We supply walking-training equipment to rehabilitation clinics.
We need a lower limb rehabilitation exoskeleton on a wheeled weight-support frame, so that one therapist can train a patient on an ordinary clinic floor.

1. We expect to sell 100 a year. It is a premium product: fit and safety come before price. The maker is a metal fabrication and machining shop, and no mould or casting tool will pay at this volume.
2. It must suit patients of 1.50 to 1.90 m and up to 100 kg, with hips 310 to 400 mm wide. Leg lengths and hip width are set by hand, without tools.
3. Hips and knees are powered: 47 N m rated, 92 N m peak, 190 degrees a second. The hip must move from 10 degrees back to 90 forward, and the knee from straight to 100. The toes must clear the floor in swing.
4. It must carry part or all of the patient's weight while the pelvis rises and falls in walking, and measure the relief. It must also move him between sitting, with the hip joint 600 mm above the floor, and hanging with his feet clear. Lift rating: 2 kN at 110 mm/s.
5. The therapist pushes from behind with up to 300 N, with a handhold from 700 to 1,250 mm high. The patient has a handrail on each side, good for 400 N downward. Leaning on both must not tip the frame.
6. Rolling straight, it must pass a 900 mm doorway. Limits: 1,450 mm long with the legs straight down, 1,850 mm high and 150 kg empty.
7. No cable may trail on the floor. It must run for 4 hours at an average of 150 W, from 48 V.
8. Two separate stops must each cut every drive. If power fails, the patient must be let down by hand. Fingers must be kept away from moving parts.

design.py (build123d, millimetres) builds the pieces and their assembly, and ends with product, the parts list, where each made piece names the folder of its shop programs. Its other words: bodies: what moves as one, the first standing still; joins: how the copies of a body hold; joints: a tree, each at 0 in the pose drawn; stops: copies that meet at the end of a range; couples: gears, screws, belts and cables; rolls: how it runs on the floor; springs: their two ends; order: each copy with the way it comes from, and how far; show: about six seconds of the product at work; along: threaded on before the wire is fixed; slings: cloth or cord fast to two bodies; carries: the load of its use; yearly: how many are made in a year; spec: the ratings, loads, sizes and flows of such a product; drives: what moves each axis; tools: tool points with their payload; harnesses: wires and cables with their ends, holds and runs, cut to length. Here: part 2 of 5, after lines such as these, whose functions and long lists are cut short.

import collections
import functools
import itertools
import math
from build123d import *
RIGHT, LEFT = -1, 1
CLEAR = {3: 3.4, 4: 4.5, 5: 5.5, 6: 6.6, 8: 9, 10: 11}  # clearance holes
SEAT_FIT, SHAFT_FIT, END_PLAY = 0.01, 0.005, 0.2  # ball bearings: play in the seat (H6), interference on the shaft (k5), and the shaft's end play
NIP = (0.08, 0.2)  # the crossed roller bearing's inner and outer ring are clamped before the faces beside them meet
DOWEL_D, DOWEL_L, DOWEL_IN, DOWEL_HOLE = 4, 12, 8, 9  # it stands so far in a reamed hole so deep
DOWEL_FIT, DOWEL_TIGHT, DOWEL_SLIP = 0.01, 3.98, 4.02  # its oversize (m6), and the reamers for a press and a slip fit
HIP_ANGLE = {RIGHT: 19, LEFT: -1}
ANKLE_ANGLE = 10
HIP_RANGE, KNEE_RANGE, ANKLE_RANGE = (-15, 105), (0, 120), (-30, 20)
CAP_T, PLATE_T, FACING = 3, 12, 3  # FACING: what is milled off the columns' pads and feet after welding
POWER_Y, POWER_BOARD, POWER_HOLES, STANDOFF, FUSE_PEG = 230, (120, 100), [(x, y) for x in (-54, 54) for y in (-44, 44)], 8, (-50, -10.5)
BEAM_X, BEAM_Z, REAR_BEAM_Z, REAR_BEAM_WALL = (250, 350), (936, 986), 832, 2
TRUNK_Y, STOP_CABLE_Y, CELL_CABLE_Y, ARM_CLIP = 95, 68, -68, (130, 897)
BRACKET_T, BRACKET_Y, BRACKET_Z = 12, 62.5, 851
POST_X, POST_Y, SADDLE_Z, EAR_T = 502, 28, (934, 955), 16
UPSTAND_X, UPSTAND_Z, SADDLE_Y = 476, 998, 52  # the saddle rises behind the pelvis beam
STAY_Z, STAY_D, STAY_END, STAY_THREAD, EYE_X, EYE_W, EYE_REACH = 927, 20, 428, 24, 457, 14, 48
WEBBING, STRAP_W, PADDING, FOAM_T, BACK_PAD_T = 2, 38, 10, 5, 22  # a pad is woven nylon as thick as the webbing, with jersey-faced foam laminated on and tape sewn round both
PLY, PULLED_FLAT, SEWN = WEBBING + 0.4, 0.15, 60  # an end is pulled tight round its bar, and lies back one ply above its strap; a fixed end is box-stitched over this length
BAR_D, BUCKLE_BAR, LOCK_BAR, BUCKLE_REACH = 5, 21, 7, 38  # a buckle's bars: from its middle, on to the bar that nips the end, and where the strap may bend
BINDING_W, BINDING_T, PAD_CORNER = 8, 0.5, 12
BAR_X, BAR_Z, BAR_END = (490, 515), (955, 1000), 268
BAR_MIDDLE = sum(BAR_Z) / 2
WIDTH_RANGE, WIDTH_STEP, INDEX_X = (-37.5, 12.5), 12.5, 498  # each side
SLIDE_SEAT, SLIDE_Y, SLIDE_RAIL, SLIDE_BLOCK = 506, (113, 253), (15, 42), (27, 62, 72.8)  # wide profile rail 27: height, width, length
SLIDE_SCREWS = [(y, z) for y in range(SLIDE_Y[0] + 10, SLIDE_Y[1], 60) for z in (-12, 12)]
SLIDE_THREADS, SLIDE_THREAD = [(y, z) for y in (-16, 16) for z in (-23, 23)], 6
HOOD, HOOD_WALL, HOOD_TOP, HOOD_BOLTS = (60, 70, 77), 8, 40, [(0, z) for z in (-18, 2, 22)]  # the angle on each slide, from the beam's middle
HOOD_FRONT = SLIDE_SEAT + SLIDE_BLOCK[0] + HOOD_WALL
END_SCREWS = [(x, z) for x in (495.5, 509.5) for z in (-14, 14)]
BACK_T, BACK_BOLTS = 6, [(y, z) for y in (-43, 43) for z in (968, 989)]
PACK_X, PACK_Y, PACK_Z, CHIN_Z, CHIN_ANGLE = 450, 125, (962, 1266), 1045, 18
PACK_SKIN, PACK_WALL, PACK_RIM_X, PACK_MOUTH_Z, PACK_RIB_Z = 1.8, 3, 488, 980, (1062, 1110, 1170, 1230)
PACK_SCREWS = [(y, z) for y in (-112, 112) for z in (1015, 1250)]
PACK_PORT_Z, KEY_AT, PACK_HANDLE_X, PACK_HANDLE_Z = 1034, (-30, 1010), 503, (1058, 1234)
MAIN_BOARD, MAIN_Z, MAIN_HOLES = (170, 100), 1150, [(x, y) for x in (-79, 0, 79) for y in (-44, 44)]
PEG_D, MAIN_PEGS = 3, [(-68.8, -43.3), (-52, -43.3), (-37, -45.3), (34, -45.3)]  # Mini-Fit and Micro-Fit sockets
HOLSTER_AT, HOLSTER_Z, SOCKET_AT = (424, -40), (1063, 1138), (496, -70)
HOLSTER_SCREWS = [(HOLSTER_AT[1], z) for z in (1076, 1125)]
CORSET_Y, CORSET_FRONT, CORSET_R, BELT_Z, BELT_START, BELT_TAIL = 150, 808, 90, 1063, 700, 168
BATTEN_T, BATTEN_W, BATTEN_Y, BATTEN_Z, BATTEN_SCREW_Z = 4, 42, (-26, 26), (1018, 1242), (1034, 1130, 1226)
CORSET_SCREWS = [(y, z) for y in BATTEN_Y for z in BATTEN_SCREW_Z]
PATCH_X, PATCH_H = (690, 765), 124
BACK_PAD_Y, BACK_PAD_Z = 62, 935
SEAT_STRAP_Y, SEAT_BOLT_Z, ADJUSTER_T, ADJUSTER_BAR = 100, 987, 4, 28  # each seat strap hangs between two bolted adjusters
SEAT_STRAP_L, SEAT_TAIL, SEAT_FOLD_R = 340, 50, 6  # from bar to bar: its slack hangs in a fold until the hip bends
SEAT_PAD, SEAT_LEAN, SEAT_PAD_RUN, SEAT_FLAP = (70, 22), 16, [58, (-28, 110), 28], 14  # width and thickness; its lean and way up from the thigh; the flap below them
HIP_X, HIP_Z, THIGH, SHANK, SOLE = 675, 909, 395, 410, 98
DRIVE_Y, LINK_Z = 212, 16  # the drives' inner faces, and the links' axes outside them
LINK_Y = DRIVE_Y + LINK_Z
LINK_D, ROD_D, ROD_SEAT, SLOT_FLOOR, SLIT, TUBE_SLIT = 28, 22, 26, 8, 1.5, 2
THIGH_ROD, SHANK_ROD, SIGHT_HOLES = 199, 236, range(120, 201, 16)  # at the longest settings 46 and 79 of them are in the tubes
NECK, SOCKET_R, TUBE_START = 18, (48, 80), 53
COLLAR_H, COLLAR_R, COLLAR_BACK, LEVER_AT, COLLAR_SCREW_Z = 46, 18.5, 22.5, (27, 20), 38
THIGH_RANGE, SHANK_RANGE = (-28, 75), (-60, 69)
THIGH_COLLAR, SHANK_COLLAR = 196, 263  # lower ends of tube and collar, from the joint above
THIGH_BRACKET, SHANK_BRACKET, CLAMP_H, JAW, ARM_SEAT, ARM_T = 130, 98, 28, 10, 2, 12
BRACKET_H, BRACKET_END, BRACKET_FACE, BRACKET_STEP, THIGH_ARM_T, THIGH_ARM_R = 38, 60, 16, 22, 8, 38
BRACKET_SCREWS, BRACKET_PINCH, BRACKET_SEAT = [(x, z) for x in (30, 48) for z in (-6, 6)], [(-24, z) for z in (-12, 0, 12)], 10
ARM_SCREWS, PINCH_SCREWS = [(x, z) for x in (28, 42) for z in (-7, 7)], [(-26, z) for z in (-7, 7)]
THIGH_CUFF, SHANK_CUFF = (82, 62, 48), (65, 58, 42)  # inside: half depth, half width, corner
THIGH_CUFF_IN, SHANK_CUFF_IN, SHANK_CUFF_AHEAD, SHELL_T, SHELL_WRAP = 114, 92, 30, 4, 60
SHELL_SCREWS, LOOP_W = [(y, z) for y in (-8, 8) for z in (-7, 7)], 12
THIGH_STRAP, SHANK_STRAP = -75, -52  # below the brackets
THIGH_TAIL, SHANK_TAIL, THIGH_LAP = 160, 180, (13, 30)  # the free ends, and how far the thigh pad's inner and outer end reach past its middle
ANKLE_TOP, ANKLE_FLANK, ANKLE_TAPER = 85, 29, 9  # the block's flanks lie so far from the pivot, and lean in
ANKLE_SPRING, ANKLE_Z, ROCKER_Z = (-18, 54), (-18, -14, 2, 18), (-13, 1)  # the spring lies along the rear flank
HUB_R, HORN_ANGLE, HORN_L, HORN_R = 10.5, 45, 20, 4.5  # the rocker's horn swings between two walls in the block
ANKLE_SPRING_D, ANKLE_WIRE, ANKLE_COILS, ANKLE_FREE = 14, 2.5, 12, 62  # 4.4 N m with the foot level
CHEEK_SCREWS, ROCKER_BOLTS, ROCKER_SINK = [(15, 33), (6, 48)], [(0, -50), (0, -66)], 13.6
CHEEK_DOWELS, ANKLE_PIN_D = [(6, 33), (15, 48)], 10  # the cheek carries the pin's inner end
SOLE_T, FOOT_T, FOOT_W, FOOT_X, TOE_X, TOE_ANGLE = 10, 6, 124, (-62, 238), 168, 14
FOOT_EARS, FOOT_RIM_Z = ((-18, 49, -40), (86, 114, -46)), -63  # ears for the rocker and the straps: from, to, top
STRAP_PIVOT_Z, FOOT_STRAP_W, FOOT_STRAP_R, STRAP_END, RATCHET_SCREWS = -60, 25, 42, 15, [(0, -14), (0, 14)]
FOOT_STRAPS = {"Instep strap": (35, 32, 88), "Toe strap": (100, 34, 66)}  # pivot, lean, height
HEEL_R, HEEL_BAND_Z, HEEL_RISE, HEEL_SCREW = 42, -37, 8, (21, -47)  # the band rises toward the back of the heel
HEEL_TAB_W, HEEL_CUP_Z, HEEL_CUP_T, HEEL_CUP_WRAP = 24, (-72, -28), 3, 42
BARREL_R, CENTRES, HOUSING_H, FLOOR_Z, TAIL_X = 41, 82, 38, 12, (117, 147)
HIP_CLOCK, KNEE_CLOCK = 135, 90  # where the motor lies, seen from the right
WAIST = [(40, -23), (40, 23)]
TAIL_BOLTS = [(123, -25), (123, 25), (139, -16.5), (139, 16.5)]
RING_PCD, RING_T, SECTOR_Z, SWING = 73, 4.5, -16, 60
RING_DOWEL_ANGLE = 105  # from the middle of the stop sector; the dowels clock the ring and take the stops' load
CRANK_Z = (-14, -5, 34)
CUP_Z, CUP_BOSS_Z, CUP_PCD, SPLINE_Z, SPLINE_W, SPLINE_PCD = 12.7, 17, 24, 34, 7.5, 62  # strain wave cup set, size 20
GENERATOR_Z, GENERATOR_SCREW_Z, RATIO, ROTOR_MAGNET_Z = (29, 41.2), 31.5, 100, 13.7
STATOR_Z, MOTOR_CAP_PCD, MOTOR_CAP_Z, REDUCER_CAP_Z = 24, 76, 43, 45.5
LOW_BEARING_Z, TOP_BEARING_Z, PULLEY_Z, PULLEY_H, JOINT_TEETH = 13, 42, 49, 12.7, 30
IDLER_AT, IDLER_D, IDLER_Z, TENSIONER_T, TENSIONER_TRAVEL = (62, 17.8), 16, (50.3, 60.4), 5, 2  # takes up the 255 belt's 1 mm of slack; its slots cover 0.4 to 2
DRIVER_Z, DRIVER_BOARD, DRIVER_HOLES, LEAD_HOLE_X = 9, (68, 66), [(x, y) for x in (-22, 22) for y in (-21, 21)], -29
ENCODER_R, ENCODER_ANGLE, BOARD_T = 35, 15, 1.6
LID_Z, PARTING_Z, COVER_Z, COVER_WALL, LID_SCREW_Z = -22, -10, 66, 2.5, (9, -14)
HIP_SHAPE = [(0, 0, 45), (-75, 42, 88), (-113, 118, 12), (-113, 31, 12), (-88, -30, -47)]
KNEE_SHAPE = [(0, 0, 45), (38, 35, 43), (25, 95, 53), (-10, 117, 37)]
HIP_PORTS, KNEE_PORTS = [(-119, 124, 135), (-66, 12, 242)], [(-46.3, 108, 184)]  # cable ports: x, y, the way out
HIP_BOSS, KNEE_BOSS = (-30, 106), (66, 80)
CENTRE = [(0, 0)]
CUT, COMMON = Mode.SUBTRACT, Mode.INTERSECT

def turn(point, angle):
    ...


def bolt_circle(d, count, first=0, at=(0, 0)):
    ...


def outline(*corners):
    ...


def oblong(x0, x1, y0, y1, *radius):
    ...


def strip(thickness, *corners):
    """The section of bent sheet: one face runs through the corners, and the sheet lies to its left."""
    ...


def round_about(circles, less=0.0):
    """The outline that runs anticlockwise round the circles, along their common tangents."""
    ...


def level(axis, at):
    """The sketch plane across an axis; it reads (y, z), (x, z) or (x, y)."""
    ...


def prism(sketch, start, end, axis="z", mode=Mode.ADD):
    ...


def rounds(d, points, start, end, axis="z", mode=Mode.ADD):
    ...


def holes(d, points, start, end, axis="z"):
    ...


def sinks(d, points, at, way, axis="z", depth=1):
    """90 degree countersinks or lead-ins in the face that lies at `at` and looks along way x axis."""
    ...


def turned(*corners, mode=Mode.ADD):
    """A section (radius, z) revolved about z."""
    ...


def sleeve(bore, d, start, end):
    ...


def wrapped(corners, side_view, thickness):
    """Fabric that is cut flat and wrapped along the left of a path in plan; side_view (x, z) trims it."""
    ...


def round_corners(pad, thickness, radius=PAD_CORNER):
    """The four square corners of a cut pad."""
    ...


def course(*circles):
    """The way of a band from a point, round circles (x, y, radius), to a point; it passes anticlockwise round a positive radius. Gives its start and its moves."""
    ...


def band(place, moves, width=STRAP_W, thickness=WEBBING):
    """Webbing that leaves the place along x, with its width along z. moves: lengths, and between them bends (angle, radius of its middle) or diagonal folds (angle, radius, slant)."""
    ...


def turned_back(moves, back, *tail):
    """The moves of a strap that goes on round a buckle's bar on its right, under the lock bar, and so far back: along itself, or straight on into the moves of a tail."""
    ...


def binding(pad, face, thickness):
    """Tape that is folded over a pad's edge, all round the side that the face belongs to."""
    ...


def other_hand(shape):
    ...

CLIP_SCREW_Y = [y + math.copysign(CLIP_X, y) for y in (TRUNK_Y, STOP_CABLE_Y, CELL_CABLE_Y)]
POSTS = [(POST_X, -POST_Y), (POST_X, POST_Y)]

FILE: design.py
def make_saddle():
    low, top = SADDLE_Z
    front, ear = POST_X + 18, EYE_X - 13
    half = [(ear, -14, 10), (UPSTAND_X, -14, 11), (UPSTAND_X, -SADDLE_Y, 3), (front, -SADDLE_Y, 8)]
    with BuildPart() as saddle:
        prism(outline(*half, *[(x, -y, r) for x, y, r in half[::-1]]), low, UPSTAND_Z)
        prism(oblong(ear, UPSTAND_X, -SADDLE_Y, SADDLE_Y), low + EAR_T, UPSTAND_Z, mode=CUT)
        prism(oblong(BAR_X[0], front, -SADDLE_Y, SADDLE_Y), top, UPSTAND_Z, mode=CUT)
        holes(CLEAR[10], POSTS, low, top)
        holes(10, [(EYE_X, 0)], low, top)
        holes(8, BACK_BOLTS, UPSTAND_X, BAR_X[0], "x")
    return saddle.part


def make_pelvis_stay():
    length = STAY_END - BEAM_X[1] - BRACKET_T
    with BuildPart() as stay:
        turned((0, 0), (STAY_D / 2 - 1, 0), (STAY_D / 2, 1), (STAY_D / 2, length - 1), (STAY_D / 2 - 1, length), (0, length))
        holes(10, CENTRE, 0, STAY_THREAD)
        holes(10, CENTRE, length - STAY_THREAD, length)
    return stay.part


# ---------------------------------------------------------------- Pelvis and back pack

HIP_ARM_Z, HIP_ARM_TOP = (-16, 0), 101  # the arm's inner face and its seat on the drive; the top of its foot
HIP_ARM_LOW = BAR_MIDDLE + HOOD_TOP - HOOD[1] - HIP_Z
INDEX_Y, INDEX_REACH = DRIVE_Y + sum(HIP_ARM_Z) / 2, BAR_MIDDLE + HOOD_TOP - BAR_Z[1]


def make_pelvis_beam():
    with BuildPart() as beam:
        prism(oblong(*BAR_X, *BAR_Z), -BAR_END, BAR_END, "y")
        holes(10, POSTS, BAR_Z[0], BAR_Z[0] + 31)
        holes(CLEAR[8], BACK_BOLTS, *BAR_X, "x")
        holes(4, [(y, BAR_MIDDLE) for y in CLIP_SCREW_Y], BAR_X[0], BAR_X[0] + 11, "x")
        for side in (-1, 1):
            prism(oblong(SLIDE_SEAT, BAR_X[1], *BAR_Z), side * (SLIDE_Y[0] - 1), side * BAR_END, "y", CUT)
            prism(oblong(SLIDE_SEAT, BAR_X[1], BAR_MIDDLE - 18.5, BAR_MIDDLE + 18.5), side * (SLIDE_Y[1] + 1), side * BAR_END, "y")  # the block slides on over this land
            holes(4, [(side * y, BAR_MIDDLE + z) for y, z in SLIDE_SCREWS], BAR_X[0], SLIDE_SEAT, "x")
            holes(5.2, [(INDEX_X, side * (INDEX_Y + WIDTH_RANGE[0] + k * WIDTH_STEP)) for k in range(5)], BAR_Z[1] - 5.5, BAR_Z[1])
            holes(4, [(x, BAR_MIDDLE + z) for x, z in END_SCREWS], side * BAR_END, side * (BAR_END - 10), "y")
    return beam.part


def make_beam_end_plate():  # its flange stops the slide
    flange = INDEX_Y + HOOD[2] / 2 + WIDTH_RANGE[1]
    with BuildPart() as plate:
        prism(strip(CAP_T, (HOOD_FRONT - HOOD[0], BAR_END), (HOOD_FRONT - 5, BAR_END, CAP_T), (HOOD_FRONT - 5, flange)), 2 - HOOD_TOP, HOOD_TOP - 2)
        fillet(plate.edges().filter_by(Axis.Y).group_by(Axis.X)[0], 4)
        holes(CLEAR[4], END_SCREWS, BAR_END, BAR_END + CAP_T, "y")
    return plate.part


def make_slide_hood():
    depth, height, length = HOOD
    with BuildPart() as hood:
        prism(strip(HOOD_WALL, (HOOD_FRONT, HOOD_TOP - height), (HOOD_FRONT, HOOD_TOP), (HOOD_FRONT - depth, HOOD_TOP)), -length / 2, length / 2, "y")
        holes(CLEAR[6], SLIDE_THREADS + HOOD_BOLTS, HOOD_FRONT - HOOD_WALL, HOOD_FRONT, "x")
        sinks(13.6, HOOD_BOLTS, HOOD_FRONT - HOOD_WALL, -1, "x", depth=4)
        holes(10, [(INDEX_X, 0)], HOOD_TOP - HOOD_WALL, HOOD_TOP)  # M10 x 1 for the index plunger
    return hood.part


@functools.cache
def make_right_hip_arm():
    (inner, seat), foot = HIP_ARM_Z, HOOD_FRONT - HIP_X
    bolts = [turn(p, HIP_CLOCK) for p in TAIL_BOLTS]
    with BuildPart() as arm:
        prism(outline((foot, HIP_ARM_LOW), (-125, HIP_ARM_LOW, 8), (-55, 107, 6), (-72, 120, 6), (-97, 122, 6), (-117, HIP_ARM_TOP, 9), (foot, HIP_ARM_TOP)), inner, seat)
        prism(Rot(0, 0, HIP_CLOCK) * oblong(100, 170, -6, 6), inner, -6, mode=CUT)  # cable way
        holes(CLEAR[6], bolts, inner, seat)
        holes(11, bolts, inner, inner + 6.5)
        holes(6, [(BAR_MIDDLE + z - HIP_Z, inner / 2) for _, z in HOOD_BOLTS], foot, foot + 15, "x")
    return arm.part


def make_left_hip_arm():
    return other_hand(make_right_hip_arm())


def make_back_plate():
    stop, waist, low, top, x = INDEX_Y - HOOD[2] / 2 + WIDTH_RANGE[0], SLIDE_Y[0] - 1, BAR_Z[0] + 0.5, PACK_Z[1], BAR_X[1]
    half = [(waist, low, 3), (waist, BAR_Z[1], 1), (stop, BAR_Z[1], 3), (stop, 1022, 3), (PACK_Y, 1028, 3), (PACK_Y, top, 18)]  # its wings stop the slides
    with BuildPart() as plate:
        prism(outline(*half, *[(-y, z, r) for y, z, r in half[::-1]]), x, x + BACK_T, "x")
        holes(CLEAR[8], BACK_BOLTS, x, x + BACK_T, "x")
        sinks(18, BACK_BOLTS, x + BACK_T, 1, "x", depth=5)
        holes(3, [(y, MAIN_Z + z) for y, z in MAIN_HOLES], x, x + BACK_T, "x")
        holes(5, CORSET_SCREWS, x, x + BACK_T, "x")
        holes(6, [(k * SEAT_STRAP_Y, SEAT_BOLT_Z) for k in (-1, 1)], x, x + BACK_T, "x")
        holes(CLEAR[4], PACK_SCREWS, x, x + BACK_T, "x")
        sinks(9, PACK_SCREWS, x + BACK_T, 1, "x", depth=3)
    return plate.part


def chin_x(z, less=0):
    """The pack's back slopes in toward its foot."""
    slope = math.radians(CHIN_ANGLE)
    return PACK_X + (CHIN_Z - z) * math.tan(slope) + less / math.cos(slope)


KEY_PLACE = Pos(chin_x(KEY_AT[1]), *KEY_AT) * Rot(0, -90 - CHIN_ANGLE, 0)


def pack_body(less):
    (low, top), x, front = PACK_Z, PACK_X + less, BAR_X[1] + 30
    knee = CHIN_Z + less * math.tan(math.radians(CHIN_ANGLE / 2))
    with BuildPart() as body:
        prism(outline((front, low + less), (chin_x(low + less, less), low + less, 20 - less), (x, knee, 80 - less), (x, top - less, 26 - less), (front, top - less)), less - PACK_Y, PACK_Y - less, "y")
        fillet([e for e in body.edges() if abs(e.center().Y) > PACK_Y - less - 0.1 and e.center().X < front - 1], 18 - less)
        prism(oblong(BAR_X[1] + less, front, -PACK_Y, PACK_Y), low, top, mode=CUT)
    return body.part


PACK_PORT_X = BAR_X[1] - 8


def make_pack_shell():
    front = BAR_X[1]
    with BuildPart() as shell:
        add(pack_body(0))
        add(pack_body(PACK_WALL), mode=CUT)
        add(pack_body(PACK_SKIN).split(level("x", PACK_RIM_X), Keep.BOTTOM), mode=CUT)  # thin behind its rim
        for z in PACK_RIB_Z:
            prism(oblong(PACK_X + 1, PACK_X + 6, z, z + PACK_SKIN), 12 - PACK_Y, PACK_Y - 12, "y")
        holes(CLEAR[3], HOLSTER_SCREWS, PACK_X, PACK_X + PACK_SKIN, "x")
        for y, z in PACK_SCREWS:
            prism(oblong(y - math.copysign(6, y), y + math.copysign(10.5, y), z - 6, z + 5, 2), front - 12, front, "x")
        holes(5, PACK_SCREWS, front - 8, front, "x")
        holes(CLEAR[5], [(PACK_HANDLE_X, z) for z in PACK_HANDLE_Z], -PACK_Y, PACK_Y, "y")
        prism(oblong(PACK_PORT_X - 5, front + 10, PACK_PORT_Z - 5, PACK_PORT_Z + 5, 5), -PACK_Y, PACK_Y, "y", CUT)  # for the leg cables' grommets
        prism(oblong(PACK_X, front, CELL_CABLE_Y - 8, TRUNK_Y + 9), PACK_Z[0], PACK_MOUTH_Z, mode=CUT)  # for the saddle, and cables from below
        prism(oblong(BAR_X[0] - 1, front, -PACK_Y, PACK_Y), PACK_Z[0], BAR_Z[1] + 1, mode=CUT)
        with Locations(KEY_PLACE):
            Cylinder(6.15, 2 * PACK_WALL, mode=CUT)
        holes(8.3, [SOCKET_AT], PACK_Z[1] - PACK_WALL, PACK_Z[1])
    return shell.part


def make_holster():
    x, y = HOLSTER_AT
    with BuildPart() as holster:
        prism(oblong(x - 18, PACK_X, y - 18, y + 18, 6), *HOLSTER_Z)
        holes(23, [HOLSTER_AT], *HOLSTER_Z)
        holes(4, HOLSTER_SCREWS, PACK_X - 8, PACK_X, "x")
    return holster.part


CORSET_X, BELT_X = BAR_X[1] + BACK_T, CORSET_FRONT + WEBBING


def corset_layer(less, thickness):
    y, front = CORSET_Y - less, CORSET_FRONT - less
    half = [(CORSET_X + less, -y, CORSET_R - less), (front, -y, CORSET_R - less), (front, -5)]
    side_view = outline((500, 1004), (531, 1004, 10), (556, 1031, 20), (690, 989, 200), (788, 970, 16), (812, 1030), (812, 1127), (680, 1159, 300), (571, 1183, 30), (549, 1263, 14), (500, 1263))
    with BuildPart() as layer:
        add(wrapped([(x, -y, *r) for x, y, *r in half[::-1]] + half, side_view, thickness))
        round_corners(layer.part, thickness)
    return layer.part


@functools.cache
def make_corset():  # two plies of woven ballistic nylon, which carry the load
    with BuildPart() as corset:
        add(corset_layer(0, WEBBING))
        holes(CLEAR[5], CORSET_SCREWS, CORSET_X, CORSET_X + WEBBING, "x")
    return corset.part


def make_corset_lining():
    y = BATTEN_Y[1] + BATTEN_W / 2 + 1
    with BuildPart() as lining:
        add(corset_layer(WEBBING, PADDING))
        prism(oblong(-y, y, BATTEN_Z[0] - 1, BATTEN_Z[1] + 1, 8), CORSET_X, CORSET_X + 2 * PADDING, "x", CUT)  # the battens clamp no padding
    return lining.part


def make_corset_binding():
    corset = make_corset()
    return binding(corset, corset.faces().sort_by(Axis.X)[0], WEBBING + PADDING)


def make_corset_patch():
    y, front = CORSET_Y + WEBBING, CORSET_FRONT + WEBBING
    with BuildPart() as patch:
        add(wrapped([(CORSET_X, -y), (front, -y, CORSET_R + WEBBING), (front, 0)], oblong(*PATCH_X, -PATCH_H / 2, PATCH_H / 2, 14), WEBBING))
    return patch.part


def make_corset_batten():
    screws = [(0, z) for z in BATTEN_SCREW_Z]
    with BuildPart() as batten:
        prism(oblong(-BATTEN_W / 2, BATTEN_W / 2, *BATTEN_Z, 8), 0, BATTEN_T, "x")
        holes(CLEAR[5], screws, 0, BATTEN_T, "x")
    return batten.part


def back_pad_layer(start, end):
    half = [(16, BACK_PAD_Z, 20), (BACK_PAD_Y, 1020, 60), (BACK_PAD_Y, PACK_Z[1] - 3, 30)]  # it narrows between the seat straps
    with BuildPart() as layer:
        prism(outline(*half, *[(-y, z, r) for y, z, r in half[::-1]]), start, end, "x")
    return layer.part


def make_back_pad_cloth():
    return back_pad_layer(0, WEBBING)


def make_back_pad():
    return back_pad_layer(WEBBING, BACK_PAD_T)


def make_back_pad_binding():
    cloth = make_back_pad_cloth()
    return binding(cloth, cloth.faces().sort_by(Axis.X)[0], BACK_PAD_T)


def belt_half(back, *tail):
    y, r = CORSET_Y - CORSET_R, CORSET_R + 1.5 * WEBBING
    start, moves = course((BELT_START, -y - r), (CORSET_FRONT - CORSET_R, -y, r), (BELT_X + WEBBING / 2, -BUCKLE_BAR))
    with BuildPart() as belt:
        add(band(start, turned_back(moves, back, *tail)))
    return belt.part


def make_waist_belt():  # laced through the buckle; its free end hangs down, and lets the corset out
    return belt_half(32, (90, 3), 23, (180, 3, -45), BELT_TAIL)


def make_short_waist_belt():  # sewn back round the buckle's other bar
    return belt_half(SEWN)


def seat_pad_place(s):
    """Where the padded run of a seat strap begins, in the side view about the hip; and the strap's way up to there."""
    x, z, r = -THIGH_REACH - THIGH_ARM_T - WEBBING / 2, ADJUSTER_BAR - THIGH_BRACKET, 15
    bend = turn((x - r, z + BUCKLE_REACH - BUCKLE_BAR, r), HIP_ANGLE[s])
    return Pos(*bend[:2]) * Rot(0, 0, 90 + HIP_ANGLE[s] + SEAT_LEAN) * Pos(0, -r), [turn((x, z), HIP_ANGLE[s]), bend]


def seat_strap(s):
    """Sewn round the bar on the thigh, it runs up behind the buttock, and is laced through the adjuster on the back plate."""
    (place, (bar, bend)), (low, (angle, r), high), fold = seat_pad_place(s), SEAT_PAD_RUN, SEAT_FOLD_R
    buttock = place * Pos(low, -r)
    start, buttock, crest = (tuple(at.position)[:2] for at in (place * Pos(low - 1, 0), buttock, buttock * Rot(0, 0, angle) * Pos(high, r + fold)))
    x, top = CORSET_X + WEBBING / 2 - HIP_X, SEAT_BOLT_Z - ADJUSTER_BAR - HIP_Z

    def upward(z):
        return course(start, (*buttock, -r), (*crest, fold), (x + fold, z, -fold), (x, top))
    downward = course(start, (*bend[:2], -bend[2]), bar)
    length = sum(math.radians(abs(move[0])) * move[1] if isinstance(move, tuple) else move for move in downward[1] + upward(-30)[1])
    with BuildPart() as strap:
        for (at, moves), back in ((downward, SEWN), (upward(-30 - (SEAT_STRAP_L - length) / 2), SEAT_TAIL)):
            add(band(at, turned_back(moves, back)))
    return strap.part


def make_right_seat_strap():
    return seat_strap(RIGHT)


def make_left_seat_strap():
    return seat_strap(LEFT)


def seat_pad_layer(start, end):
    (low, (angle, r), high), inside = SEAT_PAD_RUN, (WEBBING + start + end) / 2
    with BuildPart() as layer:
        add(band(Pos(-SEAT_FLAP, -inside), [SEAT_FLAP + low, (angle, r - inside), high], SEAT_PAD[0], end - start))
        round_corners(layer.part, end - start, 20)
    return layer.part


def make_seat_pad_cloth():
    return seat_pad_layer(0, WEBBING)


def make_seat_pad():
    return seat_pad_layer(WEBBING, SEAT_PAD[1])


def make_seat_pad_binding():
    cloth = make_seat_pad_cloth()
    return binding(cloth, cloth.faces().sort_by(Axis.Y)[-1], SEAT_PAD[1])


# ---------------------------------------------------------------- Joint drive

MOTOR_AT = [(CENTRES, 0)]
MOTOR_CAP_SCREWS = bolt_circle(MOTOR_CAP_PCD, 4, 45, *MOTOR_AT)
DRIVER_POSTS = [(CENTRES + x, y) for x, y in DRIVER_HOLES]
ROD_BOLT_X = TAIL_X[1] - ROD_SEAT / 2

RING_DOWELS = [turn((RING_PCD / 2, 0), k * RING_DOWEL_ANGLE) for k in (-1, 1)]


def make_drive_housing():
    tail = [(124, 24, 10), (TAIL_X[1] - 8, 15.5, 8)]
    shape = [(0, 0, BARREL_R), (CENTRES / 2, -44, -16), (CENTRES, 0, BARREL_R), *[(x, -y, r) for x, y, r in tail], *tail[::-1], (CENTRES, 0, BARREL_R), (CENTRES / 2, 44, -16)]
    with BuildPart() as housing:
        prism(round_about(shape), 0, HOUSING_H)
        prism(oblong(0, TAIL_X[0], -50, 50), 0, FLOOR_Z, mode=CUT)  # room for the driver
        rounds(2 * BARREL_R, CENTRE, 0, FLOOR_Z)
        rounds(7, DRIVER_POSTS, DRIVER_Z, FLOOR_Z)
        for d, start, end in ((65, 0, 10), (55, 10, SPLINE_Z), (70, SPLINE_Z, HOUSING_H)):  # crossed roller bearing, cup, circular spline
            holes(d, CENTRE, start, end)
        for d, start, end in ((13, FLOOR_Z, LOW_BEARING_Z), (16 + SEAT_FIT, LOW_BEARING_Z, 18), (68, 18, STATOR_Z), (70.05, STATOR_Z, HOUSING_H)):  # 688, end windings, stator
            holes(d, MOTOR_AT, start, end)
        sinks(66, CENTRE, 0, -1)
        sinks(71, CENTRE + MOTOR_AT, HOUSING_H, 1)
        sinks(16.6, MOTOR_AT, 18, 1)
        holes(8, [(CENTRES + LEAD_HOLE_X, 0)], FLOOR_Z, 18)
        holes(3, DRIVER_POSTS, DRIVER_Z, 18)
        holes(3, bolt_circle(RING_PCD, 6), 0, 11)
        holes(DOWEL_SLIP, [turn(p, a) for a in (-SWING, 0, SWING) for p in RING_DOWELS], 0, DOWEL_HOLE)  # a pair for the hips, and one for each knee
        holes(3, bolt_circle(SPLINE_PCD, 12), SPLINE_Z - 11, SPLINE_Z)
        holes(3, MOTOR_CAP_SCREWS, HOUSING_H - 8, HOUSING_H)
        holes(CLEAR[3], WAIST, FLOOR_Z, HOUSING_H)
        holes(6, TAIL_BOLTS, 0, 16)  # at the hip, for the hip arm
        holes(ROD_D, [(0, LINK_Z)], TAIL_X[1] - ROD_SEAT, TAIL_X[1], "x")  # at the knee, for the thigh rod
        sinks(ROD_D + 1, [(0, LINK_Z)], TAIL_X[1], 1, "x")
        holes(CLEAR[6], [(ROD_BOLT_X, 0)], LINK_Z, HOUSING_H)
    return housing.part


def make_stop_ring():
    with BuildPart() as ring:
        sleeve(55, 2 * BARREL_R, SECTOR_Z, 0)
        reach = NECK / math.sin(math.radians(SWING))
        prism(outline((reach, 0), turn((-100, NECK), -SWING), (-100, 0), turn((-100, -NECK), SWING)), SECTOR_Z, -RING_T, mode=CUT)  # the crank's swing
        holes(CLEAR[3], bolt_circle(RING_PCD, 6), SECTOR_Z, 0)
        holes(6.2, bolt_circle(RING_PCD, 6), SECTOR_Z, 2 - RING_T)
        holes(DOWEL_TIGHT, RING_DOWELS, -RING_T, 0)
        holes(3, [turn((ENCODER_R, 0), a + k * ENCODER_ANGLE) for a in (-SWING, 0, SWING) for k in (-1, 1)], SECTOR_Z, SECTOR_Z + 8)
        turned((32.8, -NIP[1]), (BARREL_R, -NIP[1]), (BARREL_R, 0), (32.3, 0), mode=CUT)
        sinks(56, CENTRE, 0, 1)
    return ring.part


def make_output_hub():
    seat = (11 + SEAT_FIT) / 2  # 685
    with BuildPart() as hub:
        turned((4.5, NIP[0]), (19.5, NIP[0]), (20, 0.5 + NIP[0]), (20, 10), (23, 10), (23, 12), (16, 12), (16, CUP_Z), (8, CUP_Z), (8, CUP_BOSS_Z - 0.3), (7.7, CUP_BOSS_Z),
               (5.8, CUP_BOSS_Z), (seat, CUP_BOSS_Z - 0.3), (seat, 12), (4.5, 12))
        holes(CLEAR[5], bolt_circle(CUP_PCD, 8), 0, CUP_Z)
    return hub.part


TUBE_SCREW_X, MAGNET_D, MAGNET_H = 68, 6, 2.5


def make_output_crank():
    inner, plate, outer = CRANK_Z
    near, far = SOCKET_R
    with BuildPart() as crank:
        with BuildSketch(level("z", inner)) as shape:
            Circle(24)
            add(oblong(0, far, -NECK, NECK, 3))
            fillet([v for v in shape.vertices() if 10 < v.X < 20], 9)
        extrude(amount=outer - inner)
        prism(oblong(-30, near, -30, 30), plate, outer, mode=CUT)
        turned((0, plate), (22.5, plate), (22.5, -0.4), (22.1, 0), (0, 0))  # the seal runs here
        holes(5, bolt_circle(CUP_PCD, 8), inner, 0)
        holes(14, CENTRE, inner, inner + 1)
        holes(MAGNET_D + 0.1, CENTRE, inner, inner + 1 + MAGNET_H)
        holes(LINK_D + 0.1, [(0, LINK_Z)], TUBE_START, far, "x")
        holes(ROD_D + 1, [(0, LINK_Z)], near, TUBE_START, "x")  # the thigh rod's end, at the shortest setting
        sinks(LINK_D + 1.1, [(0, LINK_Z)], far, 1, "x")
        holes(6, [(TUBE_SCREW_X, 0)], inner, LINK_Z)
    return crank.part


def bearing_boss(low):
    """Round a 688 under a lip, from the boss's top to the seat's mouth."""
    top, seat = TOP_BEARING_Z + 6, (16 + SEAT_FIT) / 2
    return [(12, top - 0.5), (11.5, top), (6.5, top), (6.5, top - 1), (seat, top - 1), (seat, low + 0.3), (8.3, low)]


def make_reducer_cap():
    seat = SPLINE_Z + SPLINE_W
    with BuildPart() as cap:
        turned((35.4, seat - 3), (38, seat - 3), (38, REDUCER_CAP_Z), (12, REDUCER_CAP_Z), *bearing_boss(TOP_BEARING_Z), (27, TOP_BEARING_Z), (27, seat), (35, seat), (35, seat - 2.6))
        holes(CLEAR[3], bolt_circle(SPLINE_PCD, 12), seat, REDUCER_CAP_Z)
    return cap.part


def make_motor_cap():
    with BuildPart() as cap:
        turned((33.6, HOUSING_H - 2.5), (34.7, HOUSING_H - 2.5), (35, HOUSING_H - 2.2), (35, HOUSING_H), (BARREL_R, HOUSING_H), (BARREL_R, MOTOR_CAP_Z), (12, MOTOR_CAP_Z), *bearing_boss(40), (33.6, 40))
        holes(CLEAR[3], bolt_circle(MOTOR_CAP_PCD, 4, 45), HOUSING_H, MOTOR_CAP_Z)
    return cap.part


def make_belt_tensioner():
    screws = MOTOR_CAP_SCREWS[:2]
    (far, y), (near, _) = screws
    with BuildPart() as plate:
        prism(outline((near - 6, 12, 4), (IDLER_AT[0] + 6, 12, 4), (IDLER_AT[0] + 14, y - 8, 4), (far + 6, y - 8, 4), (far + 6, y + 8, 6), (near - 6, y + 8, 6)), 0, TENSIONER_T)
        with BuildSketch():
            with Locations(*screws):
                SlotCenterToCenter(2 * TENSIONER_TRAVEL, 3.6, rotation=90)
        extrude(amount=TENSIONER_T, mode=CUT)
        holes(4, [IDLER_AT], 0, TENSIONER_T)
    return plate.part


SHAFT_END, BELT_MIDDLE, FLAT = PULLEY_Z + PULLEY_H, PULLEY_Z + PULLEY_H / 2, 0.5
JOURNAL_R, PILOT_R, SHOULDER_Z = (8 + SHAFT_FIT) / 2, (5 + SHAFT_FIT) / 2, TOP_BEARING_Z - END_PLAY  # in the 688 and the 685


def pulley_end():
    """Relieved above the journal, so that bearing and pulley slip over it."""
    r, step = 3.99, TOP_BEARING_Z + 5.5
    return [(5.2, SHOULDER_Z), (JOURNAL_R, SHOULDER_Z), (JOURNAL_R, step), (r, step + 0.5), (r, SHAFT_END - 0.4), (r - 0.4, SHAFT_END), (0, SHAFT_END)]


def screw_flat(r, z):
    prism(oblong(r - FLAT, r + 1, -r, r), z - 3, z + 3, mode=CUT)


def make_input_shaft():
    with BuildPart() as shaft:
        turned((0, 12), (2.2, 12), (PILOT_R, 12.3), (PILOT_R, CUP_BOSS_Z), (3.4, CUP_BOSS_Z), (3.4, 24), (4.5, 26), (4.5, GENERATOR_Z[1]), (5.2, GENERATOR_Z[1]), *pulley_end())
        screw_flat(4.5, GENERATOR_SCREW_Z)
        screw_flat(4, BELT_MIDDLE)
    return shaft.part


def make_rotor_shaft():
    low, top = STATOR_Z - 2, STATOR_Z + 12
    with BuildPart() as shaft:
        turned((0, 12.2), (3.8, 12.2), (JOURNAL_R, 12.4), (JOURNAL_R, 18), (5.2, 18), (5.2, low - 2), (21.5, low - 2), (21.5, low), (19.98, low), (19.98, top - 0.5), (19.48, top), (5.2, top), *pulley_end())
        holes(MAGNET_D + 0.1, CENTRE, 12.2, ROTOR_MAGNET_Z)
        screw_flat(4, BELT_MIDDLE)
    return shaft.part


def make_driver_board():
    x, y = DRIVER_BOARD[0] / 2, DRIVER_BOARD[1] / 2
    half = [(x, -y, 3), (9 - x, -y), (-x, 12 - y), (-x, -6), (LEAD_HOLE_X + 5, -6, 2)]  # notched for the motor's leads
    with BuildPart() as board:
        prism(outline(*half, *[(u, -v, *r) for u, v, *r in half[::-1]]), 0, BOARD_T)
        holes(3.2, DRIVER_HOLES, 0, BOARD_T)
    return board.part


ENCODER_HOLES = [turn((ENCODER_R, 0), k * ENCODER_ANGLE) for k in (-1, 1)]


def make_encoder_board():
    with BuildPart() as board:
        prism(oblong(-8, 49, -13.5, 13.5, 3), 0, 1)
        holes(3.2, ENCODER_HOLES, 0, 1)
    return board.part


def plain_board(size, screws, peg_d, pegs):
    with BuildPart() as board:
        prism(oblong(-size[0] / 2, size[0] / 2, -size[1] / 2, size[1] / 2, 3), 0, BOARD_T)
        holes(3.2, screws, 0, BOARD_T)
        holes(peg_d, pegs, 0, BOARD_T)
    return board.part


def make_main_board():
    return plain_board(MAIN_BOARD, MAIN_HOLES, PEG_D, MAIN_PEGS)


def make_power_board():
    return plain_board(POWER_BOARD, POWER_HOLES, 2.4, [FUSE_PEG])


# ---------------------------------------------------------------- Joint covers

def hip_body(less):
    with BuildPart() as body:
        prism(round_about(HIP_SHAPE, less), LID_Z + less, COVER_Z - less)
        fillet(body.edges().group_by(Axis.Z)[-1], 10 - less)
        fillet(body.edges().group_by(Axis.Z)[0], 4 - less)
    return body.part


def knee_body(less):
    with BuildPart() as body:
        prism(round_about(KNEE_SHAPE, less), LID_Z + less, COVER_Z - less)
        chamfer(body.edges().group_by(Axis.Z)[-1], 12 - 0.6 * less)
        fillet([e for e in body.edges() if e.center().Z > HOUSING_H and e.bounding_box().size.Z < 0.01], 6 - less)
        fillet(body.edges().group_by(Axis.Z)[0], 4 - less)
    return body.part


def port_place(port):
    """The middle of a cable port in the cover's wall; z points out."""
    x, y, way = port
    return Pos(x, y, PARTING_Z) * Rot(0, 0, way) * Rot(0, 90, 0) * Pos(0, 0, -COVER_WALL / 2)


def swing_room(first, last, near=0.0):
    """What the crank sweeps between two angles, with 1 mm to spare."""
    return outline(turn((near, -NECK - 1), first), turn((120, -NECK - 1), first), turn((200, 0), (first + last) / 2), turn((120, NECK + 1), last), turn((near, NECK + 1), last))


def joint_shell(body, clock, boss, ports, swing):
    """Cover and lid in one, before they are parted."""
    with BuildPart() as shell:
        add(body(0))
        add(body(COVER_WALL), mode=CUT)
        with Locations(*map(port_place, ports)):  # a flat seat for each grommet
            Cylinder(7.5, 12, mode=CUT)
            Cylinder(9, PACK_WALL)
            Cylinder(5, PACK_WALL, mode=CUT)
        prism(swing_room(*swing), CRANK_Z[0] - 0.5, CRANK_Z[1] + 0.5, mode=CUT)  # only the crank's plate passes through the wall
    return shell.part, [turn(p, clock) for p in WAIST], [boss]


@functools.cache
def hip_shell():
    shell, waist, boss = joint_shell(hip_body, HIP_CLOCK, HIP_BOSS, HIP_PORTS, [a - 90 for a in HIP_RANGE])
    with BuildPart() as notched:
        add(shell)
        prism(oblong(-130, -120, HIP_ARM_LOW - 1, HIP_ARM_TOP + 1), HIP_ARM_Z[0] - 0.5, 0.5, mode=CUT)  # the hip arm comes in
    return notched.part, waist, boss


@functools.cache
def knee_shell():
    swing = [-90 - a for a in KNEE_RANGE[::-1]]
    shell, waist, boss = joint_shell(knee_body, KNEE_CLOCK, KNEE_BOSS, KNEE_PORTS, swing)
    with BuildPart() as notched:
        add(shell)
        prism(outline((-11.5, PARTING_Z), (11.5, PARTING_Z), (11.5, LINK_Z + 11.5, 11.5), (-11.5, LINK_Z + 11.5, 11.5)), TAIL_X[1] - 5, 160, "y", CUT)  # the thigh rod comes in
        socket_room = Rot(0, 0, swing[0]) * oblong(SOCKET_R[0] - 2, 90, -NECK, NECK + 1) + oblong(-50, -40, 12, 30)  # it ends square to the wall
        prism(socket_room, CRANK_Z[0] - 1, CRANK_Z[2] + 1, mode=CUT)  # the crank's socket at full bend
    return notched.part, waist, boss


def joint_cover(shell, waist, boss):
    with BuildPart() as cover:
        add(shell)
        prism(oblong(-200, 200, -200, 200), LID_Z - 1, PARTING_Z, mode=CUT)
        for points, z in ((waist, HOUSING_H), (boss, PARTING_Z)):  # bosses for heat-set inserts
            rounds(8, points, z, COVER_Z - (2 if points is waist else 2.4))
            holes(4, points, z, z + 8)
    return cover.part


def joint_lid(shell, waist, boss):
    with BuildPart() as lid:
        add(shell)
        prism(oblong(-200, 200, -200, 200), PARTING_Z, COVER_Z + 1, mode=CUT)
        for points, top, seat in zip((waist, boss), (FLOOR_Z, PARTING_Z), LID_SCREW_Z):
            rounds(9.4, points, LID_Z + 1, top)
            holes(6.3, points, LID_Z, seat)
            holes(3.6, points, seat, top)
    return lid.part


@functools.cache
def make_right_hip_cover():
    with BuildPart() as cover:
        add(joint_cover(*hip_shell()))
        with BuildSketch(level("z", COVER_Z)):  # three vents under the joint
            with PolarLocations(31, 3, -104, 54):
                RectangleRounded(6, 7, 1)
        extrude(amount=-COVER_WALL, mode=CUT)
    return cover.part


@functools.cache
def make_right_hip_lid():
    return joint_lid(*hip_shell())


@functools.cache
def make_right_knee_cover():
    return joint_cover(*knee_shell())


@functools.cache
def make_right_knee_lid():
    return joint_lid(*knee_shell())


def make_left_hip_cover():
    return other_hand(make_right_hip_cover())


def make_left_hip_lid():
    return other_hand(make_right_hip_lid())


def make_left_knee_cover():
    return other_hand(make_right_knee_cover())


def make_left_knee_lid():
    return other_hand(make_right_knee_lid())


# ---------------------------------------------------------------- Links and cuffs

def link_tube(end):
    """From its lower end up. It is slit through its collar, which squeezes it on the rod."""
    sleeve(ROD_D, LINK_D, 0, end - TUBE_START)
    prism(oblong(-TUBE_SLIT / 2, TUBE_SLIT / 2, -5, COLLAR_H + TUBE_SLIT / 2, TUBE_SLIT / 2), -LINK_D, 0, "x", CUT)
    holes(5.1, [(0, LEVER_AT[1])], 0, LINK_D, "x")  # guide screw


def make_thigh_tube():
    with BuildPart() as tube:
        link_tube(THIGH_COLLAR)
    return tube.part


def make_shank_tube():
    with BuildPart() as tube:
        link_tube(SHANK_COLLAR)
        holes(3.2, [(0, SHANK_COLLAR - z) for z in SIGHT_HOLES], 0, LINK_D, "x")  # the rod's end shows the setting through these
    return tube.part


THIGH_SLOT = [THIGH - TAIL_X[1] + ROD_SEAT - THIGH_COLLAR + LEVER_AT[1] + more for more in THIGH_RANGE]
SHANK_SLOT = [SHANK - ANKLE_TOP + ROD_SEAT - SHANK_COLLAR + LEVER_AT[1] + more for more in SHANK_RANGE]


def link_rod(length, slot):
    r = ROD_D / 2 - 0.03
    with BuildPart() as rod:
        turned((0, 0), (r - 1, 0), (r, 1), (r, length - 1), (r - 1, length), (0, length))
        holes(6, [(0, ROD_SEAT / 2)], -ROD_D, ROD_D, "y")
        with BuildSketch(level("x", SLOT_FLOOR)):  # the guide screw runs here, which keeps the rod from turning and ends its travel
            with Locations((0, sum(slot) / 2)):
                SlotCenterToCenter(slot[1] - slot[0], 5.1, rotation=90)
        extrude(amount=5, mode=CUT)
    return rod.part


def make_thigh_rod():
    return link_rod(THIGH_ROD, THIGH_SLOT)


def make_shank_rod():
    return link_rod(SHANK_ROD, SHANK_SLOT)


def slit_ring(height, ear, back=COLLAR_R, tongue=0):
    """A ring round a link's tube, with two jaws that reach to x = ear; a tongue lies opposite."""
    with BuildSketch() as shape:
        add(oblong(-back, COLLAR_R, -COLLAR_R, COLLAR_R, 13))
        add(oblong(*sorted((0, ear)), -JAW, JAW, 2))
        if tongue:
            add(oblong(0, tongue, -ARM_T, ARM_SEAT, 2))
        flanks = (-JAW, JAW, -ARM_T, ARM_SEAT)
        fillet([v for v in shape.vertices() if round(v.Y, 2) in flanks and abs(v.X) < COLLAR_R + 0.1], 3.2 if tongue else 5.5)
    prism(shape.sketch, 0, height)
    prism(oblong(0, ear, -SLIT / 2, SLIT / 2), 0, height, mode=CUT)
    holes(LINK_D, CENTRE, 0, height)


def jaw_holes(d, points):
    holes(CLEAR[d], points, 0, COLLAR_R, "y")
    holes(d, points, -COLLAR_R, 0, "y")


@functools.cache
def make_right_tube_clamp():
    with BuildPart() as clamp:
        slit_ring(COLLAR_H, LEVER_AT[0] + 8, COLLAR_BACK)
        sinks(LINK_D + 1, CENTRE, COLLAR_H, 1)
        jaw_holes(6, [LEVER_AT])
        jaw_holes(5, [(LEVER_AT[0], COLLAR_SCREW_Z)])  # sets the rod's play while the lever is open
        holes(5, [(0, LEVER_AT[1])], -COLLAR_BACK, 0, "x")  # guide screw
    return clamp.part


def make_left_tube_clamp():
    return other_hand(make_right_tube_clamp())


def make_cuff_clamp():
    pinch, arm = ([(x, z + CLAMP_H / 2) for x, z in screws] for screws in (PINCH_SCREWS, ARM_SCREWS))
    with BuildPart() as clamp:
        slit_ring(CLAMP_H, pinch[0][0] - 6, tongue=arm[-1][0] + 8)
        for z, way in ((0, -1), (CLAMP_H, 1)):
            sinks(LINK_D + 1, CENTRE, z, way)
        jaw_holes(5, pinch)
        holes(5, arm, -ARM_T, ARM_SEAT, "y")
    return clamp.part


def make_thigh_bracket():  # alike above and below, so that it serves both legs
    half, ear, r = BRACKET_H / 2, BRACKET_PINCH[0][0] - 6, COLLAR_R
    with BuildPart() as bracket:
        prism(outline((ear, -JAW, 2), (-17, -JAW, 5.5), (-9, -r, 8), (12, -r, 8), (BRACKET_STEP - 5, -12, 4), (BRACKET_STEP - 5, ARM_SEAT, 5.1), (BRACKET_END, ARM_SEAT, 1),
                      (BRACKET_END, BRACKET_FACE - 5, 1), (BRACKET_END - 5, BRACKET_FACE, 1), (17, BRACKET_FACE, 5.5), (13, r, 2), (-9, r, 8), (-17, JAW, 5.5), (ear, JAW, 2)), -half, half)
        prism(oblong(0, ear, -SLIT / 2, SLIT / 2), -half, half, mode=CUT)
        holes(LINK_D, CENTRE, -half, half)
        for k in (-1, 1):
            sinks(LINK_D + 1, CENTRE, k * half, k)
        jaw_holes(5, BRACKET_PINCH)
        holes(CLEAR[5], BRACKET_SCREWS, ARM_SEAT, BRACKET_FACE, "y")
        holes(10, BRACKET_SCREWS, BRACKET_SEAT, BRACKET_FACE, "y")
    return bracket.part


CUFF_WALL = PADDING + SHELL_T
THIGH_REACH = THIGH_CUFF[0] + CUFF_WALL


def cuff_arm(reach, inward, end, thickness, height, y, radius):
    """From the link, round to the shell; y is its inner face at the link."""
    with BuildPart() as arm:
        prism(strip(thickness, (BRACKET_STEP + 0.5, y), (reach, y, radius), (reach, -end)), -height / 2, height / 2)
        fillet(arm.edges().filter_by(Axis.Z).group_by(Axis.Y)[0].sort_by(Axis.X)[-1], 4)
        holes(5, [(y - inward, z) for y, z in SHELL_SCREWS], reach, reach + thickness, "x")
    return arm.part


def make_thigh_cuff_arm():
    inner, back = ARM_SEAT - THIGH_ARM_T, THIGH_REACH + THIGH_ARM_T
    with BuildPart() as arm:
        add(cuff_arm(THIGH_REACH, THIGH_CUFF_IN, LINK_Y - SEAT_STRAP_Y + 14, THIGH_ARM_T, BRACKET_H, inner, THIGH_ARM_R))
        holes(5, BRACKET_SCREWS, inner, ARM_SEAT, "y")
        holes(6, [(SEAT_STRAP_Y - LINK_Y, 0)], THIGH_REACH, back, "x")  # for the seat strap
    return arm.part


def make_shank_cuff_arm():
    with BuildPart() as arm:
        add(cuff_arm(SHANK_CUFF[0] + CUFF_WALL + SHANK_CUFF_AHEAD, SHANK_CUFF_IN, SHANK_CUFF_IN + 16, ARM_T, CLAMP_H, ARM_SEAT, 44))
        holes(CLEAR[5], ARM_SCREWS, ARM_SEAT, ARM_SEAT + ARM_T, "y")
    return arm.part


def cuff_layer(cuff, side_view, start, end, ends, lap=0):
    """A layer of the pad round a limb, counted from outside. It parts toward -x, where its ends reach past the middle, the first `lap` under the second."""
    x, y, r = (v + PADDING - start for v in cuff)
    with BuildPart() as layer:
        add(wrapped([(lap - x, ends[0]), (lap - x, -y, r), (x, -y, r), (x, y, r), (-x, y, r), (-x, -ends[1])], side_view, end - start))
        round_corners(layer.part, end - start)
    return layer.part


def cuff_shell(cuff, strap_z, top):
    """An open cradle: nothing stiff lies between the legs."""
    x, y, r = (v + CUFF_WALL for v in cuff)
    tangent = r * math.tan(math.radians(SHELL_WRAP / 2))
    corner, (back, out) = y - r + tangent, turn((0, tangent + 7), SHELL_WRAP)
    with BuildPart() as shell:
        prism(strip(SHELL_T, (x + back, -corner - out), (x, -corner, r), (x, corner, r), (x + back, corner + out)), strap_z - STRAP_W / 2 - 1, top)
        fillet(shell.edges().filter_by(lambda e: abs(e.length - SHELL_T) < 0.01).group_by(Axis.X)[0], 6)
        holes(CLEAR[5], SHELL_SCREWS, x - SHELL_T, x, "x")
        sinks(11.4, SHELL_SCREWS, x - SHELL_T, -1, "x", depth=3)
        holes(5, [(0, strap_z)], x - SHELL_T, x, "x")  # for the strap
    return shell.part


def make_thigh_shell():
    return cuff_shell(THIGH_CUFF, THIGH_STRAP, 14)


def make_shank_shell():
    return cuff_shell(SHANK_CUFF, SHANK_STRAP, 16)


PAD_LAP = PADDING + 2 * BINDING_T


def cuff_strap(cuff, lap, at_side, free, *tail):
    """Screwed to the outside of the shell, so that it pulls the limb into it. One end is sewn round the buckle's bar; the other is laced through it, and hangs as the tail."""
    x, y, r = cuff
    on_shell, on_pad, edge = r + CUFF_WALL + WEBBING / 2, r + PADDING + WEBBING / 2, 12
    start, shell = (x - r + on_shell, 0), (x - r, y - r, on_shell)
    if at_side:
        out = y - r + on_shell
        sewn = Location(), [shell, (BUCKLE_REACH, out - edge, edge), (BUCKLE_BAR, out)]
        laced = Rot(180, 0, 0), [shell, (r - x, y - r, on_pad), (r - x, r - y, on_pad), (-BUCKLE_REACH, edge - out, edge), (-BUCKLE_BAR, -out)]
    else:
        out = x - r + on_pad
        laced, sewn = ((flip, [shell, (under + r - x, y - r, on_pad), (edge - out, BUCKLE_REACH, edge), (-out, BUCKLE_BAR)]) for flip, under in ((Location(), 0), (Rot(180, 0, 0), lap)))
    with BuildPart() as strap:
        for (flip, way), back, end in ((sewn, SEWN, ()), (laced, free, tail)):
            place, moves = course(start, *way)
            add(band(flip * place, turned_back(moves, back, *end)))
        holes(CLEAR[5], CENTRE, x, 2 * x, "x")
    return strap.part


def make_thigh_strap():
    return cuff_strap(THIGH_CUFF, PAD_LAP, False, 5, (55, 4), 21, (180, 6, -44), THIGH_TAIL)


@functools.cache
def make_right_shank_strap():
    return cuff_strap(SHANK_CUFF, 0, True, 45, (180, 3, 36), SHANK_TAIL)


def make_left_shank_strap():
    return other_hand(make_right_shank_strap())


def make_strap_loop():
    half = [(0, 28), (0, 23, 3), (PLY, 20, 2)]
    with BuildPart() as loop:
        prism(strip(WEBBING / 2, *half, *[(x, -z, *r) for x, z, *r in half[::-1]]), -LOOP_W / 2, LOOP_W / 2, "y")
    return loop.part


@functools.cache
def thigh_pad_layer(start, end):  # its ends lap, so that it opens for a thicker thigh
    side_view = outline((-100, -126), (-30, -108, 200), (66, -99, 40), (100, -84), (100, 14), (50, 9, 60), (-10, -26, 120), (-100, -44))
    return cuff_layer(THIGH_CUFF, side_view, start, end, THIGH_LAP, PAD_LAP)


def make_thigh_pad_cloth():
    return thigh_pad_layer(0, WEBBING)


def make_thigh_pad():
    return thigh_pad_layer(WEBBING, PADDING)


def make_thigh_pad_binding():
    cloth = make_thigh_pad_cloth()
    return binding(cloth, cloth.faces().sort_by(Axis.X)[-1], PADDING)


@functools.cache
def shank_pad_layer(start, end):
    return cuff_layer(SHANK_CUFF, outline((-90, -114), (0, -126, 150), (56, -144, 20), (90, -102), (90, 38), (-90, -36)), start, end, (-3, -3))


def make_shank_pad_cloth():
    return shank_pad_layer(0, WEBBING)


def make_shank_pad():
    return shank_pad_layer(WEBBING, PADDING)


def make_shank_pad_binding():
    cloth = make_shank_pad_cloth()
    return binding(cloth, cloth.faces().sort_by(Axis.X)[-1], PADDING)


# ---------------------------------------------------------------- Ankle and foot

def ankle_outline():
    lean = math.radians(ANKLE_TAPER)
    flank = [(ANKLE_FLANK / math.cos(lean) - z * math.tan(lean), z, r) for z, r in ((-17, 22), (ANKLE_TOP, 2))]
    return outline(*flank, *[(-x, z, r) for x, z, r in flank[::-1]])


CHEEK_TOP = 57


@functools.cache
def make_right_ankle_block():
    inner, cheek, floor, outer = ANKLE_Z
    (x, top), (down, up), tip = ANKLE_SPRING, (HORN_ANGLE + a for a in ANKLE_RANGE), HORN_L + HORN_R + 1
    horn_room = [turn((HUB_R + 2, -40), ANKLE_RANGE[1]), *(turn(p, down) for p in ((HUB_R + 2, -HORN_R, 3), (tip, -HORN_R, 3.2))),
                 turn((tip / math.cos(math.radians(up - down) / 2), 0, tip), (down + up) / 2), *(turn(p, up) for p in ((tip, HORN_R, 3.2), (HUB_R + 2, HORN_R, 3)))]
    spring_room = [turn(p, -ANKLE_TAPER) for p in ((x + 12.5, 12, 2), (x + 9, top, 3.2), (x - 8.5, top, 3.2), (x - 8.5, 20), (-40, 20))]
    with BuildPart() as block:
        prism(ankle_outline(), inner, outer)
        prism(oblong(-45, 40, -40, CHEEK_TOP + 0.5), inner, cheek, mode=CUT)
        prism(outline((-40, -40), *horn_room, *spring_room), cheek, floor, mode=CUT)
        holes(8, CENTRE, floor, outer)
        holes(4, CHEEK_SCREWS, cheek, cheek + 10)
        holes(DOWEL_TIGHT, CHEEK_DOWELS, cheek, cheek + DOWEL_HOLE)
        holes(ROD_D, CENTRE, ANKLE_TOP - ROD_SEAT, ANKLE_TOP, "y")
        sinks(ROD_D + 1, CENTRE, ANKLE_TOP, 1, "y")
        holes(CLEAR[6], [(0, ANKLE_TOP - ROD_SEAT / 2)], inner, 0)
    return block.part


def make_left_ankle_block():
    return other_hand(make_right_ankle_block())


def make_ankle_cheek():
    with BuildPart() as cheek:
        prism(ankle_outline(), -2, 2)
        prism(oblong(-40, 40, CHEEK_TOP, ANKLE_TOP), -2, 2, mode=CUT)
        holes(ANKLE_PIN_D, CENTRE, -2, 2)
        holes(DOWEL_SLIP, CHEEK_DOWELS, -2, 2)
        holes(CLEAR[4], CHEEK_SCREWS, -2, 2)
    return cheek.part


def make_ankle_rocker():
    x, lean, half = ANKLE_SPRING[0], -ANKLE_ANGLE - ANKLE_TAPER, (ROCKER_Z[1] - ROCKER_Z[0]) / 2
    root, tip = (HUB_R - HORN_R * math.sin(math.radians(HORN_ANGLE))) / math.cos(math.radians(HORN_ANGLE)), HORN_L + HORN_R
    horn = [turn(p, HORN_ANGLE) for p in ((root, -HORN_R, 3.2), (tip, -HORN_R, 4), (tip, HORN_R, 4), (root, HORN_R, 3.2))]  # each flank lies flat on a wall at its end of the range
    seat = [turn(p, lean) for p in ((-6.5, 8.7, 8), (-8.5, 0, 3.2), (x - 7, 0, 1), (x - 7, -9, 5))]
    with BuildPart() as rocker:
        prism(outline((-16, -78, 5), (16, -78, 5), (16, -40, 20), (HUB_R, -22, 20), *horn, *seat, (-16, -22, 12)), -half, half)
        holes(12, CENTRE, -half, half)
        for k in (-1, 1):
            sinks(12.8, CENTRE, half * k, k)
        holes(6, ROCKER_BOLTS, -half, half)
        with Locations(Rot(0, 0, lean) * Pos(x, 0) * Rot(90, 0, 0)):  # a screw's head keeps the spring on its seat
            Cylinder(2, 18, mode=CUT)
    return rocker.part


def make_ankle_spring():  # lifts the toes
    with BuildPart() as spring:
        sleeve(ANKLE_SPRING_D - 2 * ANKLE_WIRE, ANKLE_SPRING_D, 0, ANKLE_SPRING[1])
    return spring.part

def make_foot_plate():
    low, y, bend, heel = SOLE_T - SOLE, FOOT_W / 2, 2.5 * FOOT_T, FOOT_X[0]
    ((rear, instep, top), (ball, front, toe_top)), tab = FOOT_EARS, HEEL_TAB_W / 2
    side_view = outline((rear, low - 20), (front, low - 20), (front, toe_top, 10), (ball, toe_top, 10), (ball, FOOT_RIM_Z, 6), (instep + 10, FOOT_RIM_Z, 25), (instep, top, 10), (rear, top, 10))
    half = [(heel + bend + 3, 34, 12), (rear, 34, 12), (rear, y - bend), (front, y - bend), (front, 26, 20), (TOE_X - 15, 26, 18)]
    with BuildPart() as plate:
        channel = Solid.extrude(level("x", rear) * strip(FOOT_T, (-y, top), (-y, low, bend), (y, low, bend), (y, top)), (front - rear, 0, 0))
        add(channel & Solid.extrude(level("y", -y) * side_view, (0, FOOT_W, 0)))
        upright = Solid.extrude(level("y", -tab) * strip(FOOT_T, (heel, -36), (heel, low, bend), (0, low)), (0, HEEL_TAB_W, 0))  # the heel band leans on it
        add(upright & Solid.extrude(level("x", heel) * oblong(-tab, tab, low - 20, -36, 10), (-heel, 0, 0)))
        prism(outline(*[(x, -w, *r) for x, w, *r in half], *half[::-1]), low, low + FOOT_T)  # its ends blend into the ears
        prism(Sketch([oblong(x0, x1, -w, w, 12) for x0, x1, w in ((-22, 28, 18), (42, 72, 18))]), low, low + FOOT_T, mode=CUT)  # lightens it
        holes(CLEAR[6], ROCKER_BOLTS, -y, y, "y")
        for k in (-1, 1):
            sinks(ROCKER_SINK, ROCKER_BOLTS, k * (y - FOOT_T), -k, "y", depth=4)
        holes(CLEAR[5], [HEEL_SCREW], -y, y, "y")
        holes(5, [(x, STRAP_PIVOT_Z) for x, _, _ in FOOT_STRAPS.values()], -y, y, "y")
        holes(5, [(0, STRAP_PIVOT_Z)], heel, heel + FOOT_T, "x")
    return plate.part


def make_sole():
    (heel, toe), y = FOOT_X, FOOT_W / 2
    tip = (toe, (toe - TOE_X) * math.tan(math.radians(TOE_ANGLE)) - SOLE)
    with BuildPart() as sole:
        prism(strip(SOLE_T, (heel, -SOLE), (TOE_X, -SOLE, 120), tip), -y, y, "y")
        corners = [e for e in sole.edges() if abs(e.length - SOLE_T) < 0.01]
        fillet([e for e in corners if e.center().X > toe - 5], 50)
        fillet([e for e in sole.edges().filter_by(Axis.Z) if e.center().X < heel + 1], 26)
    return sole.part


def heel_layer(less, thickness, front, width):
    """Round the heel, inside the foot plate's ears."""
    x, y, r = FOOT_X[0] + FOOT_T + less, FOOT_W / 2 - FOOT_T - less, HEEL_R - less
    side_view = Pos(0, HEEL_BAND_Z) * Rot(0, 0, -HEEL_RISE) * oblong(-100, front, -width / 2, width / 2, PAD_CORNER)
    return wrapped([(60, y), (x, y, r), (x, -y, r), (60, -y)], side_view, thickness)


def make_heel_strap():
    with BuildPart() as strap:
        add(heel_layer(0, WEBBING, 36, STRAP_W))
        holes(CLEAR[5], [HEEL_SCREW], -FOOT_W, FOOT_W, "y")
    return strap.part


@functools.cache
def make_heel_pad():
    with BuildPart() as pad:
        add(heel_layer(WEBBING, FOAM_T, 12, STRAP_W + 2 * BINDING_W))
    return pad.part


def make_heel_pad_binding():
    pad = make_heel_pad()
    return binding(pad, pad.faces().sort_by(Axis.X)[0], FOAM_T)


def make_heel_cup():
    (low, high), r = HEEL_CUP_Z, HEEL_R - FOOT_T
    with BuildPart() as cup:
        for k in (-1, 1):
            add(band(Pos(FOOT_X[0] - HEEL_CUP_T / 2, 0, (low + high) / 2) * Rot(0, 0, 90 * k), [HEEL_TAB_W / 2, (-k * HEEL_CUP_WRAP, r), 13], high - low, HEEL_CUP_T))
        round_corners(cup.part, HEEL_CUP_T)
        holes(CLEAR[5], [(0, STRAP_PIVOT_Z)], FOOT_X[0] - HEEL_CUP_T, FOOT_X[0], "x")
    return cup.part
